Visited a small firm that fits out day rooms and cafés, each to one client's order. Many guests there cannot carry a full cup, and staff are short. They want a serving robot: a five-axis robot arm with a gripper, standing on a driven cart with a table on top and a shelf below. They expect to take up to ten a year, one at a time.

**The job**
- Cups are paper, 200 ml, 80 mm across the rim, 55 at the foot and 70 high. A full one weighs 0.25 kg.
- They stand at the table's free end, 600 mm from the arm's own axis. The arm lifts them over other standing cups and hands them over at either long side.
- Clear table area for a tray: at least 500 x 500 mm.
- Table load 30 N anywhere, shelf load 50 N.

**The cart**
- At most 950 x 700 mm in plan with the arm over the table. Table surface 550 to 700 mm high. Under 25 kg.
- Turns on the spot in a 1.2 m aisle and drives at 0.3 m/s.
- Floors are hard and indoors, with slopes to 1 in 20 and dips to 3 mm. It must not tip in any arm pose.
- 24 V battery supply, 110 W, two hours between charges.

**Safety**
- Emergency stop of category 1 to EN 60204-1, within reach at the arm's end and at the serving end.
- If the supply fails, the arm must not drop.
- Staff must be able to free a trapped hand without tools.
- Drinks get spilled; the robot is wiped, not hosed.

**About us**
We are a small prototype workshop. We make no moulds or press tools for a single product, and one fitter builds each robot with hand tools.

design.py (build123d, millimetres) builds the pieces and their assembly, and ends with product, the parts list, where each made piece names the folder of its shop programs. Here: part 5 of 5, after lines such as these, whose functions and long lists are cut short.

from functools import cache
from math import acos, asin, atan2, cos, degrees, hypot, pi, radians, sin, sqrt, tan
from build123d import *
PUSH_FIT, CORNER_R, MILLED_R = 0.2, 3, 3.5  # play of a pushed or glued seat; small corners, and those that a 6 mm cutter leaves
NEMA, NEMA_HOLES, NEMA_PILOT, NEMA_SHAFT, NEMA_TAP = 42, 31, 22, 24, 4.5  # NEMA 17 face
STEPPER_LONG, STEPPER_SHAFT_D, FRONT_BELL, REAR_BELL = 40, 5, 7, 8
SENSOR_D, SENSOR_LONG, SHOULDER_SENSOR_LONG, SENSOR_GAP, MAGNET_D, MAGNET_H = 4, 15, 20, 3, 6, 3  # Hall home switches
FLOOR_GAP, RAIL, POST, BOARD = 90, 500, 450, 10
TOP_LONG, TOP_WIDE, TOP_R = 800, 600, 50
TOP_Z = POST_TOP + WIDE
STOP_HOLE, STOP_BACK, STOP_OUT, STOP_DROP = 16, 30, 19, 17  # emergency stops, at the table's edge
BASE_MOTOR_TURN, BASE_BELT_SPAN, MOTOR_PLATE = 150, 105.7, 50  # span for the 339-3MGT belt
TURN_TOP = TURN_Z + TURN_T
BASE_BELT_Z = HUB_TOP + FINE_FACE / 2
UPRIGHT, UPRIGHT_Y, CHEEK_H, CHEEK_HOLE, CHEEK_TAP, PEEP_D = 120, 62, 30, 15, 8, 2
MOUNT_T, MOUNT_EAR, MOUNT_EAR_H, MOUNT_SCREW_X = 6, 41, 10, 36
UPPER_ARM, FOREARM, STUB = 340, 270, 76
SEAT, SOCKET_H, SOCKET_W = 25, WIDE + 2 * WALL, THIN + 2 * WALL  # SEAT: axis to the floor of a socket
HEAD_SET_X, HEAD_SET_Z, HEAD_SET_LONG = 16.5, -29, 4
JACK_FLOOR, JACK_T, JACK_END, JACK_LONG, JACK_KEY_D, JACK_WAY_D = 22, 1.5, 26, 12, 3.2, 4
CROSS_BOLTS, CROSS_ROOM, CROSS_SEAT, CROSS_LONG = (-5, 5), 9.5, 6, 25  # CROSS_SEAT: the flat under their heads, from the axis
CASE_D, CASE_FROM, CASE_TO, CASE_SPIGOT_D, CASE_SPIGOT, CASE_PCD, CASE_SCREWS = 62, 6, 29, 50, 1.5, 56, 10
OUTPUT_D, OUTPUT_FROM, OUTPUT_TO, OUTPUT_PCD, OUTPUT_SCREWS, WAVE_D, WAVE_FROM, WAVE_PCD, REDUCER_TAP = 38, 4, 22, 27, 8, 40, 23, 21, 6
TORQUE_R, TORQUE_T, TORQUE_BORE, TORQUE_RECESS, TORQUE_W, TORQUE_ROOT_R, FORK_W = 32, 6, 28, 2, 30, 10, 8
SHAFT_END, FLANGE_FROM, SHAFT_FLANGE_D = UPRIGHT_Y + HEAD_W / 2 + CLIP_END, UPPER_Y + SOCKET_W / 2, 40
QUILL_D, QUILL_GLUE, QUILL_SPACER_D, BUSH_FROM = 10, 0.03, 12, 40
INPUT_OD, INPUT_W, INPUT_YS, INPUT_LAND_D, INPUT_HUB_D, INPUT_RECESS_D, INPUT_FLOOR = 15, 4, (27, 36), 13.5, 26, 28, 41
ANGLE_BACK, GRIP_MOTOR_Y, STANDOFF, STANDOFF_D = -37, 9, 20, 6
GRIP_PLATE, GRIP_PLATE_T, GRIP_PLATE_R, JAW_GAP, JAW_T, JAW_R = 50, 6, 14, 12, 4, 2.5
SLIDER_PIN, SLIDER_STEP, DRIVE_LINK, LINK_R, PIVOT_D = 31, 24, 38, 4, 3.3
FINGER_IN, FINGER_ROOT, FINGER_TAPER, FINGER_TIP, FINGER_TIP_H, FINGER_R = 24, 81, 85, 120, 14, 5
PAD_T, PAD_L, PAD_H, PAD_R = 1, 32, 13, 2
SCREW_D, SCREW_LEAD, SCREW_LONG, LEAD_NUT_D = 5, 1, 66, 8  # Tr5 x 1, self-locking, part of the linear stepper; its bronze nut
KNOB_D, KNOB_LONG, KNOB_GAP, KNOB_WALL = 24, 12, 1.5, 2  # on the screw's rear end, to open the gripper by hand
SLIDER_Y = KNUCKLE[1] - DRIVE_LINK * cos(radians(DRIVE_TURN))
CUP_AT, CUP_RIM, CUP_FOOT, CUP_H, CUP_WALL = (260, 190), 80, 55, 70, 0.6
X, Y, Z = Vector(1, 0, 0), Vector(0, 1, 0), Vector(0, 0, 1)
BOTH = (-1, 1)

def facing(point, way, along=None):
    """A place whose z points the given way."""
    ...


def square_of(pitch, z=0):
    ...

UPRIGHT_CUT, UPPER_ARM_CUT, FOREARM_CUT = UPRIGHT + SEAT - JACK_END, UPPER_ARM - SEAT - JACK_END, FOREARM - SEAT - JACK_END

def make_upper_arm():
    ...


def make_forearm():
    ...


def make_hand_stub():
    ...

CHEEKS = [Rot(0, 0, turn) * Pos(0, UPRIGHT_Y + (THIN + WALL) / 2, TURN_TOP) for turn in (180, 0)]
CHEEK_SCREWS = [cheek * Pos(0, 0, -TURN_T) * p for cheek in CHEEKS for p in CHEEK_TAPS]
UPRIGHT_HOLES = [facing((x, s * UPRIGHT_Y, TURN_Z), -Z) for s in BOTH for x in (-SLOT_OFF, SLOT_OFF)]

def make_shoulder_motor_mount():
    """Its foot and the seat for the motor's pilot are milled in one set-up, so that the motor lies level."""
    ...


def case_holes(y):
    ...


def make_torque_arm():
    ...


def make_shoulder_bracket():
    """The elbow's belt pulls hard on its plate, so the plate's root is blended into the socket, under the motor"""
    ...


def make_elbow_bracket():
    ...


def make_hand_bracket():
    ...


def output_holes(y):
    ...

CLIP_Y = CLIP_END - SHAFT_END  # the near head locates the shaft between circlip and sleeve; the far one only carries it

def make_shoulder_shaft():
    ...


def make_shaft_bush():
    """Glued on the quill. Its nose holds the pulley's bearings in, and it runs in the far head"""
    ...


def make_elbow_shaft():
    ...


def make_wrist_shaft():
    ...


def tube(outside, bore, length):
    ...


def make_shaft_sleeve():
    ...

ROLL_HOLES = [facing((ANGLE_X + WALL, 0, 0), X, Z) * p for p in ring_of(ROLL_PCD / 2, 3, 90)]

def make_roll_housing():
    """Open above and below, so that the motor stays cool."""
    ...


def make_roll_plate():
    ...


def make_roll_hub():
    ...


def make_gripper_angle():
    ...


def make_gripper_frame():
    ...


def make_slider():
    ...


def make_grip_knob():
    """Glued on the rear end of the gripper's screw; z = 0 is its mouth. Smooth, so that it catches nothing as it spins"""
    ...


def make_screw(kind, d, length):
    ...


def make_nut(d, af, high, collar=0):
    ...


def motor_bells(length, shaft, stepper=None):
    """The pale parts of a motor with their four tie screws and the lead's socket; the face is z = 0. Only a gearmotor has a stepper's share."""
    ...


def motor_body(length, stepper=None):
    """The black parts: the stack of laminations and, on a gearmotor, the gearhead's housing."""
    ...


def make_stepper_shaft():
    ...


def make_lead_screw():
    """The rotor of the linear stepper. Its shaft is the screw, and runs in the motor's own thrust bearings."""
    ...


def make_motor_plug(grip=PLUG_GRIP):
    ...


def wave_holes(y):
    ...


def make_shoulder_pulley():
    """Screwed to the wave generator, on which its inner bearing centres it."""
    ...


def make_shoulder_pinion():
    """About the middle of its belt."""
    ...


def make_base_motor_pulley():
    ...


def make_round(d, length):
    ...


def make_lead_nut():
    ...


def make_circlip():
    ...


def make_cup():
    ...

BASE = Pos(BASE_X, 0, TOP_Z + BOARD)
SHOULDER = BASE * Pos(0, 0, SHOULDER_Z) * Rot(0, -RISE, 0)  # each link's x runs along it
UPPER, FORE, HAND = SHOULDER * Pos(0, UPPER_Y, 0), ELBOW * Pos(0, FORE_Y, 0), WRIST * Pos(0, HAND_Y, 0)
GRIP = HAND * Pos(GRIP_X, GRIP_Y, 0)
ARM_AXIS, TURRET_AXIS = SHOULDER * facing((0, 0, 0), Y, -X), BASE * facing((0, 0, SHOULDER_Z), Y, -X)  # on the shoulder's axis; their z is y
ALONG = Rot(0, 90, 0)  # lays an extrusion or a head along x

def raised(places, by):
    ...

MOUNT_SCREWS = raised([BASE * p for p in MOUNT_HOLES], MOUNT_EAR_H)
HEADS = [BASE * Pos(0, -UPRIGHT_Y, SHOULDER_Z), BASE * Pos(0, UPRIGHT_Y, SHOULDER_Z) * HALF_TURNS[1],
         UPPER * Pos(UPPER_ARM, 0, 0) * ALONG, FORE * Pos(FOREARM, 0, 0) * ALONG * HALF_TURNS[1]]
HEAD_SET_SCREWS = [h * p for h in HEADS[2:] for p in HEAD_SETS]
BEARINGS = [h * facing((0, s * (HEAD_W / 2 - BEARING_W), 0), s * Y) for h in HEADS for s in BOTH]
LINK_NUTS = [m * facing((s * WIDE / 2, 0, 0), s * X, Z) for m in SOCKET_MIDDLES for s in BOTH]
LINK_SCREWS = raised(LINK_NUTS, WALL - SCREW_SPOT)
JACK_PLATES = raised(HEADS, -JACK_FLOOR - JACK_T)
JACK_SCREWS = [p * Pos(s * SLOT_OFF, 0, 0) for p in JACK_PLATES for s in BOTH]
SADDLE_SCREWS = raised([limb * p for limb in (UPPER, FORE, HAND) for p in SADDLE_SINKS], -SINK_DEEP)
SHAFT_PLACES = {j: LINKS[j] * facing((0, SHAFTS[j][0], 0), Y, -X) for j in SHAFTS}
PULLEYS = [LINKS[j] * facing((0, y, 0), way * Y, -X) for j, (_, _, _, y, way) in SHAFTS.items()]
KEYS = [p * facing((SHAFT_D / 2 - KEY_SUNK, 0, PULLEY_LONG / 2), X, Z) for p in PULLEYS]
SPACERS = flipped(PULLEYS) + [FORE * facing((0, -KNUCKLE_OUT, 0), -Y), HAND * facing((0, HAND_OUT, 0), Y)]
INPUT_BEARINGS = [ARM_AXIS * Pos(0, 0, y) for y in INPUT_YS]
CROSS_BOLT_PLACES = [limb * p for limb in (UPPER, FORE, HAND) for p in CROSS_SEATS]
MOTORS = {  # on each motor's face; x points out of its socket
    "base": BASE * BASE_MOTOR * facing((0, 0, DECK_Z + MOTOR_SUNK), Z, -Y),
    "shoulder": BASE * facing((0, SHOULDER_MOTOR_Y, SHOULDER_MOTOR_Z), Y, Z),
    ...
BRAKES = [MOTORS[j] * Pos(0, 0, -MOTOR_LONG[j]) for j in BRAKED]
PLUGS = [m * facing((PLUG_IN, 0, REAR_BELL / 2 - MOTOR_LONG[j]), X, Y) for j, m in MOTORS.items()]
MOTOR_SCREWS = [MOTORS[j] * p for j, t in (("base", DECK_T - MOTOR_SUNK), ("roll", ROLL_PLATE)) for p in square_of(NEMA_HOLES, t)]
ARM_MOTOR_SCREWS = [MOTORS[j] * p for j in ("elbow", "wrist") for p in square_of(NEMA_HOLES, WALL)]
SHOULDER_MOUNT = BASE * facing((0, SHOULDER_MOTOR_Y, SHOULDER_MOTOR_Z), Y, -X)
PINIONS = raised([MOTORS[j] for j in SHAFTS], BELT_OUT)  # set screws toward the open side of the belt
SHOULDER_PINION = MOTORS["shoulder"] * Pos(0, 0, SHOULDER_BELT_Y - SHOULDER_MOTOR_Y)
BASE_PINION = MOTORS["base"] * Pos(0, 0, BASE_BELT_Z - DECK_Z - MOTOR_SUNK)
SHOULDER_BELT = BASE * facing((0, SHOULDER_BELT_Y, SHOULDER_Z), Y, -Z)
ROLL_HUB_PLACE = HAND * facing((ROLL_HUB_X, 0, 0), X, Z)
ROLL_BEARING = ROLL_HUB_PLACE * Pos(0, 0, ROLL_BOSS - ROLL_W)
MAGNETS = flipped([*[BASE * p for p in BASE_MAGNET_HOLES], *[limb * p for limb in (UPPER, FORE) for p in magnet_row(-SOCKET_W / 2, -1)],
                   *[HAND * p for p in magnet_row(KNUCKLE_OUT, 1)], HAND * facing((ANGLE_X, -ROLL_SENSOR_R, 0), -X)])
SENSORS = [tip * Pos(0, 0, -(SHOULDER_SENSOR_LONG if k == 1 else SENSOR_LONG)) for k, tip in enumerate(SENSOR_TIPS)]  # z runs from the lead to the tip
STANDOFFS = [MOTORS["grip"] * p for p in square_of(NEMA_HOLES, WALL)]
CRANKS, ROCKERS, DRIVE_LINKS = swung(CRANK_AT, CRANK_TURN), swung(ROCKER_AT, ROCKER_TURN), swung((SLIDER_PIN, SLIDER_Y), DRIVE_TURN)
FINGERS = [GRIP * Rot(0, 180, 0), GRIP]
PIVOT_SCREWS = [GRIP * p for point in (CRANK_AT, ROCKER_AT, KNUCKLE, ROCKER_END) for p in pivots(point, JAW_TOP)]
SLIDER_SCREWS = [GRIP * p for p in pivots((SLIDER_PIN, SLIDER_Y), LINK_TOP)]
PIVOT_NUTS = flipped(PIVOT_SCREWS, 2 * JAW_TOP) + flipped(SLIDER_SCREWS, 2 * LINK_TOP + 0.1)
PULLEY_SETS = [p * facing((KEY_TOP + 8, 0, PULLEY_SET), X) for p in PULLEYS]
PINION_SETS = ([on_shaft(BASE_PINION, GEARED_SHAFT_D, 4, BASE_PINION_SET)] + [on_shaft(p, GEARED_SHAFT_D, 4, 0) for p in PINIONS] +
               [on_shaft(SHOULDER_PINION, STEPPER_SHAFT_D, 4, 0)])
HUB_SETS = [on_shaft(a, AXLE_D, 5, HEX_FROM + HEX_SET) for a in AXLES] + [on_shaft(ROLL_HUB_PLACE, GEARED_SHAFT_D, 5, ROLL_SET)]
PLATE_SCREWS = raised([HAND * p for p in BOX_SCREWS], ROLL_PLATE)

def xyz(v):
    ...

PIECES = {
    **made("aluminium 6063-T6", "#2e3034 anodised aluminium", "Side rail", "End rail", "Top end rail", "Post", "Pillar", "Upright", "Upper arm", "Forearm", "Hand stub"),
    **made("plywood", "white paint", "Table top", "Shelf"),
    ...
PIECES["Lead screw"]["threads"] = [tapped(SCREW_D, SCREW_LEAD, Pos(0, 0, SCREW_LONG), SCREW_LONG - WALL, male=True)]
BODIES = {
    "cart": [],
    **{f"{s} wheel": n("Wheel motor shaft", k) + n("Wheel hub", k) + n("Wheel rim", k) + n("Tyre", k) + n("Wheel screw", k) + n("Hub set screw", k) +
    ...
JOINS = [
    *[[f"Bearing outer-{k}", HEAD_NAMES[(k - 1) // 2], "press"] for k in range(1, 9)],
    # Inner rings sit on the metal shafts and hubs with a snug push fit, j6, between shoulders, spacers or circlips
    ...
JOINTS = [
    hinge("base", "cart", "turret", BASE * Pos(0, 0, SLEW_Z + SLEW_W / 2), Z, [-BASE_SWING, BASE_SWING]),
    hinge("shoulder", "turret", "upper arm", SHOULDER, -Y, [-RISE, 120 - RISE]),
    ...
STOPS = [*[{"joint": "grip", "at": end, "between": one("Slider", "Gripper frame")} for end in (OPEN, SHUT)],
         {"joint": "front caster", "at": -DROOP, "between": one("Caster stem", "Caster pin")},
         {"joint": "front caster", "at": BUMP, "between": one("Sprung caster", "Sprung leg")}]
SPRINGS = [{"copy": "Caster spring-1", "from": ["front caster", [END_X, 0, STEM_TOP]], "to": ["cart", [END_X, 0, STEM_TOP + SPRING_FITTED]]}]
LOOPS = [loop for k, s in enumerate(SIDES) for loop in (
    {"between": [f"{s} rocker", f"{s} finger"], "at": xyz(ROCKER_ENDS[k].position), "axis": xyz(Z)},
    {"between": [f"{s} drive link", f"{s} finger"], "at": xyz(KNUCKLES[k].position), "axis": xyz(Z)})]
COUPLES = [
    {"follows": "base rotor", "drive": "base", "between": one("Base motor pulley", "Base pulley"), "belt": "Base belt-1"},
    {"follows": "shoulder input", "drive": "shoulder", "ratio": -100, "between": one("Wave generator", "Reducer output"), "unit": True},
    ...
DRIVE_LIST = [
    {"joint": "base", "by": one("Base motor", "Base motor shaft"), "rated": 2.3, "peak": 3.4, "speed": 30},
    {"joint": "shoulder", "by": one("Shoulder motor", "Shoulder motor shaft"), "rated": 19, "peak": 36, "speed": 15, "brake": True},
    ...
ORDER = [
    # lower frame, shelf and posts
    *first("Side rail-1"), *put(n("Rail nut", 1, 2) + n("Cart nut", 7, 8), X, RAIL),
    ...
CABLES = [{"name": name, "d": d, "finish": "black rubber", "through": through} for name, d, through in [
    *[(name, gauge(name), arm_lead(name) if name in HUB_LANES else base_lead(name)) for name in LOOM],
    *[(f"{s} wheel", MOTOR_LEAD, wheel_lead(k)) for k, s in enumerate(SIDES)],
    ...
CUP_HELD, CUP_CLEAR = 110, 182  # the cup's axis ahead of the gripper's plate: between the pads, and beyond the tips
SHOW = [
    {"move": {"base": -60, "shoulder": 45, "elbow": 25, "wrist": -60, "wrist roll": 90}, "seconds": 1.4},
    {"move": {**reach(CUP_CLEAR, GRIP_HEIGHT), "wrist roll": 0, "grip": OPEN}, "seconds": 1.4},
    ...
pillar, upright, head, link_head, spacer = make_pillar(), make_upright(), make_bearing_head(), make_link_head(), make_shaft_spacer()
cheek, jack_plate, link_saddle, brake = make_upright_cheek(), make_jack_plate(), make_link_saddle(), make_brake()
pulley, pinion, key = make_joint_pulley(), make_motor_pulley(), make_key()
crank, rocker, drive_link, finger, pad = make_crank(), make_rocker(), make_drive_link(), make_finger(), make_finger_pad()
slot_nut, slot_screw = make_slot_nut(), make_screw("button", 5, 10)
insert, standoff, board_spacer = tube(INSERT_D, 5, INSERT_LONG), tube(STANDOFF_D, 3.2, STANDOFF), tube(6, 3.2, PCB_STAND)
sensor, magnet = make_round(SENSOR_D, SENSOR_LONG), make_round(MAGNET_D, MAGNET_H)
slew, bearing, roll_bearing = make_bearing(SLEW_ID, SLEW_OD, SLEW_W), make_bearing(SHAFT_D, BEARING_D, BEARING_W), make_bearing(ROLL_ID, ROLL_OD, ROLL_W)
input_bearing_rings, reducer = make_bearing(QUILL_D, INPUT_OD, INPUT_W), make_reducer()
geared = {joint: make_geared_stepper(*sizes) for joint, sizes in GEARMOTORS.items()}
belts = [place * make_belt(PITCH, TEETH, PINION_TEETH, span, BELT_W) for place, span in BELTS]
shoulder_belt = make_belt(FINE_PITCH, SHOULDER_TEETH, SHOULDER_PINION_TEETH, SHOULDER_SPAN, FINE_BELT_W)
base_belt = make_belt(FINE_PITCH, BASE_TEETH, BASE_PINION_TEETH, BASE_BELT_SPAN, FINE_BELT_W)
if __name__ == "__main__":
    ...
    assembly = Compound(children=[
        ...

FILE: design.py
        BASE_PINION * make_base_motor_pulley(),  # Base motor pulley-1
        BASE * Rot(0, 0, BASE_MOTOR_TURN) * Pos(0, 0, BASE_BELT_Z) * base_belt,  # Base belt-1
        *[BASE * Pos(0, s * UPRIGHT_Y, TURN_TOP + UPRIGHT_CUT / 2) * upright for s in BOTH],  # Upright
        *[BASE * p * make_screw("sunk", 5, 20) for p in UPRIGHT_HOLES],  # Upright screw
        *[BASE * p * cheek for p in CHEEKS],  # Upright cheek
        *[BASE * p * make_screw("sunk", 3, 12) for p in CHEEK_SCREWS],  # Cheek screw
        SHOULDER_MOUNT * make_shoulder_motor_mount(),  # Shoulder motor mount-1
        *[p * make_screw("cap", 3, 16) for p in MOUNT_SCREWS],  # Mount screw

        MOTORS["grip"] * motor_bells(STEPPER_LONG, SCREW_D),  # Stepper-1
        MOTORS["grip"] * motor_body(STEPPER_LONG),  # Stepper body-1
        MOTORS["base"] * geared["base"][0],  # Base motor-1
        MOTORS["base"] * geared["base"][1],  # Base motor body-1
        MOTORS["base"] * geared["base"][2],  # Base motor shaft-1
        MOTORS["shoulder"] * motor_bells(STEPPER_LONG, STEPPER_SHAFT_D),  # Shoulder motor-1
        MOTORS["shoulder"] * motor_body(STEPPER_LONG),  # Shoulder motor body-1
        MOTORS["shoulder"] * make_stepper_shaft(),  # Shoulder motor shaft-1
        BRAKES[0] * brake,  # Shoulder brake-1
        BRAKES[1] * brake,  # Elbow brake-1
        MOTORS["elbow"] * geared["elbow"][0],  # Elbow motor-1
        MOTORS["elbow"] * geared["elbow"][1],  # Elbow motor body-1
        MOTORS["elbow"] * geared["elbow"][2],  # Elbow motor shaft-1
        *[MOTORS[j] * geared["wrist"][0] for j in ("wrist", "roll")],  # Wrist motor
        *[MOTORS[j] * geared["wrist"][1] for j in ("wrist", "roll")],  # Wrist motor body
        *[MOTORS[j] * geared["wrist"][2] for j in ("wrist", "roll")],  # Wrist motor shaft
        *[p * make_motor_plug() for p in PLUGS],  # Motor plug
        *[p * make_screw("button", 3, 10) for p in MOTOR_SCREWS],  # Motor screw
        *[p * make_screw("button", 3, 10) for p in ARM_MOTOR_SCREWS],  # Arm motor screw
        *[SHOULDER_MOUNT * p * make_screw("sunk", 3, 10) for p in square_of(NEMA_HOLES, MOUNT_T)],  # Shoulder motor screw
        *[SENSORS[k] * sensor for k in (0, 2, 3, 4)],  # Home sensor
        SENSORS[1] * make_round(SENSOR_D, SHOULDER_SENSOR_LONG),  # Shoulder sensor-1
        *[p * magnet for p in MAGNETS],  # Home magnet

        *[p * head for p in HEADS[:2]],  # Bearing head
        *[p * link_head for p in HEADS[2:]],  # Link head
        *[p * make_screw("set", 4, HEAD_SET_LONG) for p in HEAD_SET_SCREWS],  # Head set screw
        *[p * jack_plate for p in JACK_PLATES],  # Jack plate
        *[p * make_screw("set", 5, JACK_LONG) for p in JACK_SCREWS],  # Jack screw
        *[p * bearing[0] for p in BEARINGS],  # Bearing inner
        *[p * bearing[1] for p in BEARINGS],  # Bearing outer
        UPPER * make_shoulder_bracket(),  # Shoulder bracket-1
        UPPER * Pos(SEAT + UPPER_ARM_CUT / 2, 0, 0) * ALONG * make_upper_arm(),  # Upper arm-1
        FORE * make_elbow_bracket(),  # Elbow bracket-1
        FORE * Pos(SEAT + FOREARM_CUT / 2, 0, 0) * ALONG * make_forearm(),  # Forearm-1
        HAND * make_hand_bracket(),  # Hand bracket-1
        HAND * Pos(SEAT + STUB / 2, 0, 0) * ALONG * make_hand_stub(),  # Hand stub-1
        *[p * slot_nut for p in LINK_NUTS],  # Link nut
        *[p * slot_screw for p in LINK_SCREWS],  # Link screw
        ARM_AXIS * make_shoulder_shaft(),  # Shoulder shaft-1

        ARM_AXIS * make_shaft_bush(),  # Shaft bush-1
        TURRET_AXIS * reducer[0],  # Reducer case-1
        ARM_AXIS * reducer[1],  # Reducer output-1
        TURRET_AXIS * reducer[2],  # Wave generator-1
        *[ARM_AXIS * p * make_screw("sunk", 4, 12) for p in output_holes(FLANGE_FROM)],  # Flange screw
        TURRET_AXIS * make_torque_arm(),  # Torque arm-1
        *[TURRET_AXIS * p * make_screw("sunk", 3, 12) for p in case_holes(CASE_TO + TORQUE_T)],  # Case screw
        ARM_AXIS * Pos(0, 0, OUTPUT_TO) * tube(QUILL_SPACER_D, QUILL_D + PUSH_FIT, INPUT_YS[0] - OUTPUT_TO),  # Quill spacer-1
        *[p * input_bearing_rings[0] for p in INPUT_BEARINGS],  # Input bearing inner
        *[p * input_bearing_rings[1] for p in INPUT_BEARINGS],  # Input bearing outer
        *[TURRET_AXIS * p * make_screw("cap", 3, 16) for p in wave_holes(INPUT_FLOOR)],  # Pulley screw
        SHAFT_PLACES["elbow"] * make_elbow_shaft(),  # Elbow shaft-1
        SHAFT_PLACES["wrist"] * make_wrist_shaft(),  # Wrist shaft-1
        *[p * link_saddle for p in (UPPER, FORE, HAND)],  # Link saddle
        *[p * make_screw("cap", 5, 25) for p in SADDLE_SCREWS],  # Saddle screw
        *[p * make_screw("cap", 5, CROSS_LONG) for p in CROSS_BOLT_PLACES],  # Cross bolt
        SHOULDER * facing((0, CLIP_Y, 0), -Y) * make_circlip(),  # Circlip-1
        *[p * spacer for p in SPACERS],  # Shaft spacer
        UPPER * facing((0, -SOCKET_W / 2, 0), -Y) * make_shaft_sleeve(),  # Shaft sleeve-1
        TURRET_AXIS * make_shoulder_pulley(),  # Shoulder pulley-1
        *[p * pulley for p in PULLEYS],  # Joint pulley
        *[p * key for p in KEYS],  # Key
        *[p * make_screw("set", 5, 8) for p in PULLEY_SETS],  # Pulley set screw
        *[p * pinion for p in PINIONS],  # Motor pulley
        SHOULDER_PINION * make_shoulder_pinion(),  # Shoulder pinion-1
        *[p * make_screw("set", 3, 4) for p in PINION_SETS],  # Pinion set screw
        *[p * make_screw("set", 4, 5) for p in HUB_SETS],  # Hub set screw
        SHOULDER_BELT * shoulder_belt,  # Shoulder belt-1
        belts[0],  # Elbow belt-1
        belts[1],  # Wrist belt-1

        HAND * make_roll_housing(),  # Roll housing-1
        HAND * make_roll_plate(),  # Roll plate-1
        *[p * make_screw("pan", 2.9, 16) for p in PLATE_SCREWS],  # Plate screw
        ROLL_BEARING * roll_bearing[0],  # Roll bearing inner-1
        ROLL_BEARING * roll_bearing[1],  # Roll bearing outer-1
        ROLL_HUB_PLACE * make_roll_hub(),  # Roll hub-1
        HAND * make_gripper_angle(),  # Gripper angle-1
        *[HAND * p * make_screw("sunk", 3, 10) for p in ROLL_HOLES],  # Angle screw
        *[p * standoff for p in STANDOFFS],  # Gripper spacer
        *[p * make_screw("cap", 3, 35) for p in raised(STANDOFFS, STANDOFF + GRIP_PLATE_T)],  # Gripper screw
        GRIP * make_gripper_frame(),  # Gripper frame-1
        MOTORS["grip"] * make_lead_screw(),  # Lead screw-1
        MOTORS["grip"] * Pos(0, 0, -STEPPER_LONG - KNOB_GAP) * make_grip_knob(),  # Grip knob-1
        GRIP * Pos(0, SLIDER_Y, 0) * make_slider(),  # Slider-1
        GRIP * facing((0, SLIDER_Y - LINK_R, 0), -Y) * make_lead_nut(),  # Lead nut-1
        *[p * crank for p in CRANKS],  # Crank
        *[p * rocker for p in ROCKERS],  # Rocker
        *[p * drive_link for p in DRIVE_LINKS],  # Drive link
        *[p * finger for p in FINGERS],  # Finger
        *[p * facing((FINGER_IN, FINGER_TIP - 1 - PAD_L / 2, 0), -X, Y) * pad for p in FINGERS],  # Finger pad
        *[p * make_screw("button", 3, 25) for p in PIVOT_SCREWS],  # Pivot screw
        *[p * make_screw("button", 3, 16) for p in SLIDER_SCREWS],  # Slider screw
        *[p * make_nut(3, 5.5, 2.4, 1.6) for p in PIVOT_NUTS],  # Pivot nut
        Pos(*CUP_AT, TOP_Z + BOARD) * make_cup(),  # Cup-1
    ])

    product = {
        "name": "Serving robot: five-axis arm on a wheeled cart",
        "yearly": 10,
        "pieces": PIECES,
        "bodies": BODIES,
        "joins": JOINS,
        "joints": JOINTS,
        "stops": STOPS,
        "springs": SPRINGS,
        "loops": LOOPS,
        "couples": COUPLES,
        "drives": DRIVE_LIST,
        "tools": [{"on": "Gripper frame-1", "at": xyz((GRIP * Pos(0, CUP_HELD, 0)).position), "payload_kg": 0.25}],
        "rolls": {"along": xyz(X), "wheels": [["left wheel", "Tyre-1"], ["right wheel", "Tyre-2"], ["front ball", "Sprung ball-1"], ["rear ball", "Caster ball-1"]]},
        "cables": CABLES,
        "order": ORDER,
        "show": SHOW,
        "carries": [{"on": ["Shelf-1"], "newtons": 50}, {"on": ["Table top-1"], "newtons": 30}],
        "spec": {"grams": 21000, "size": [None, TOP_WIDE + STOP_OUT, None], "volts": 24, "watts": 110},
    }
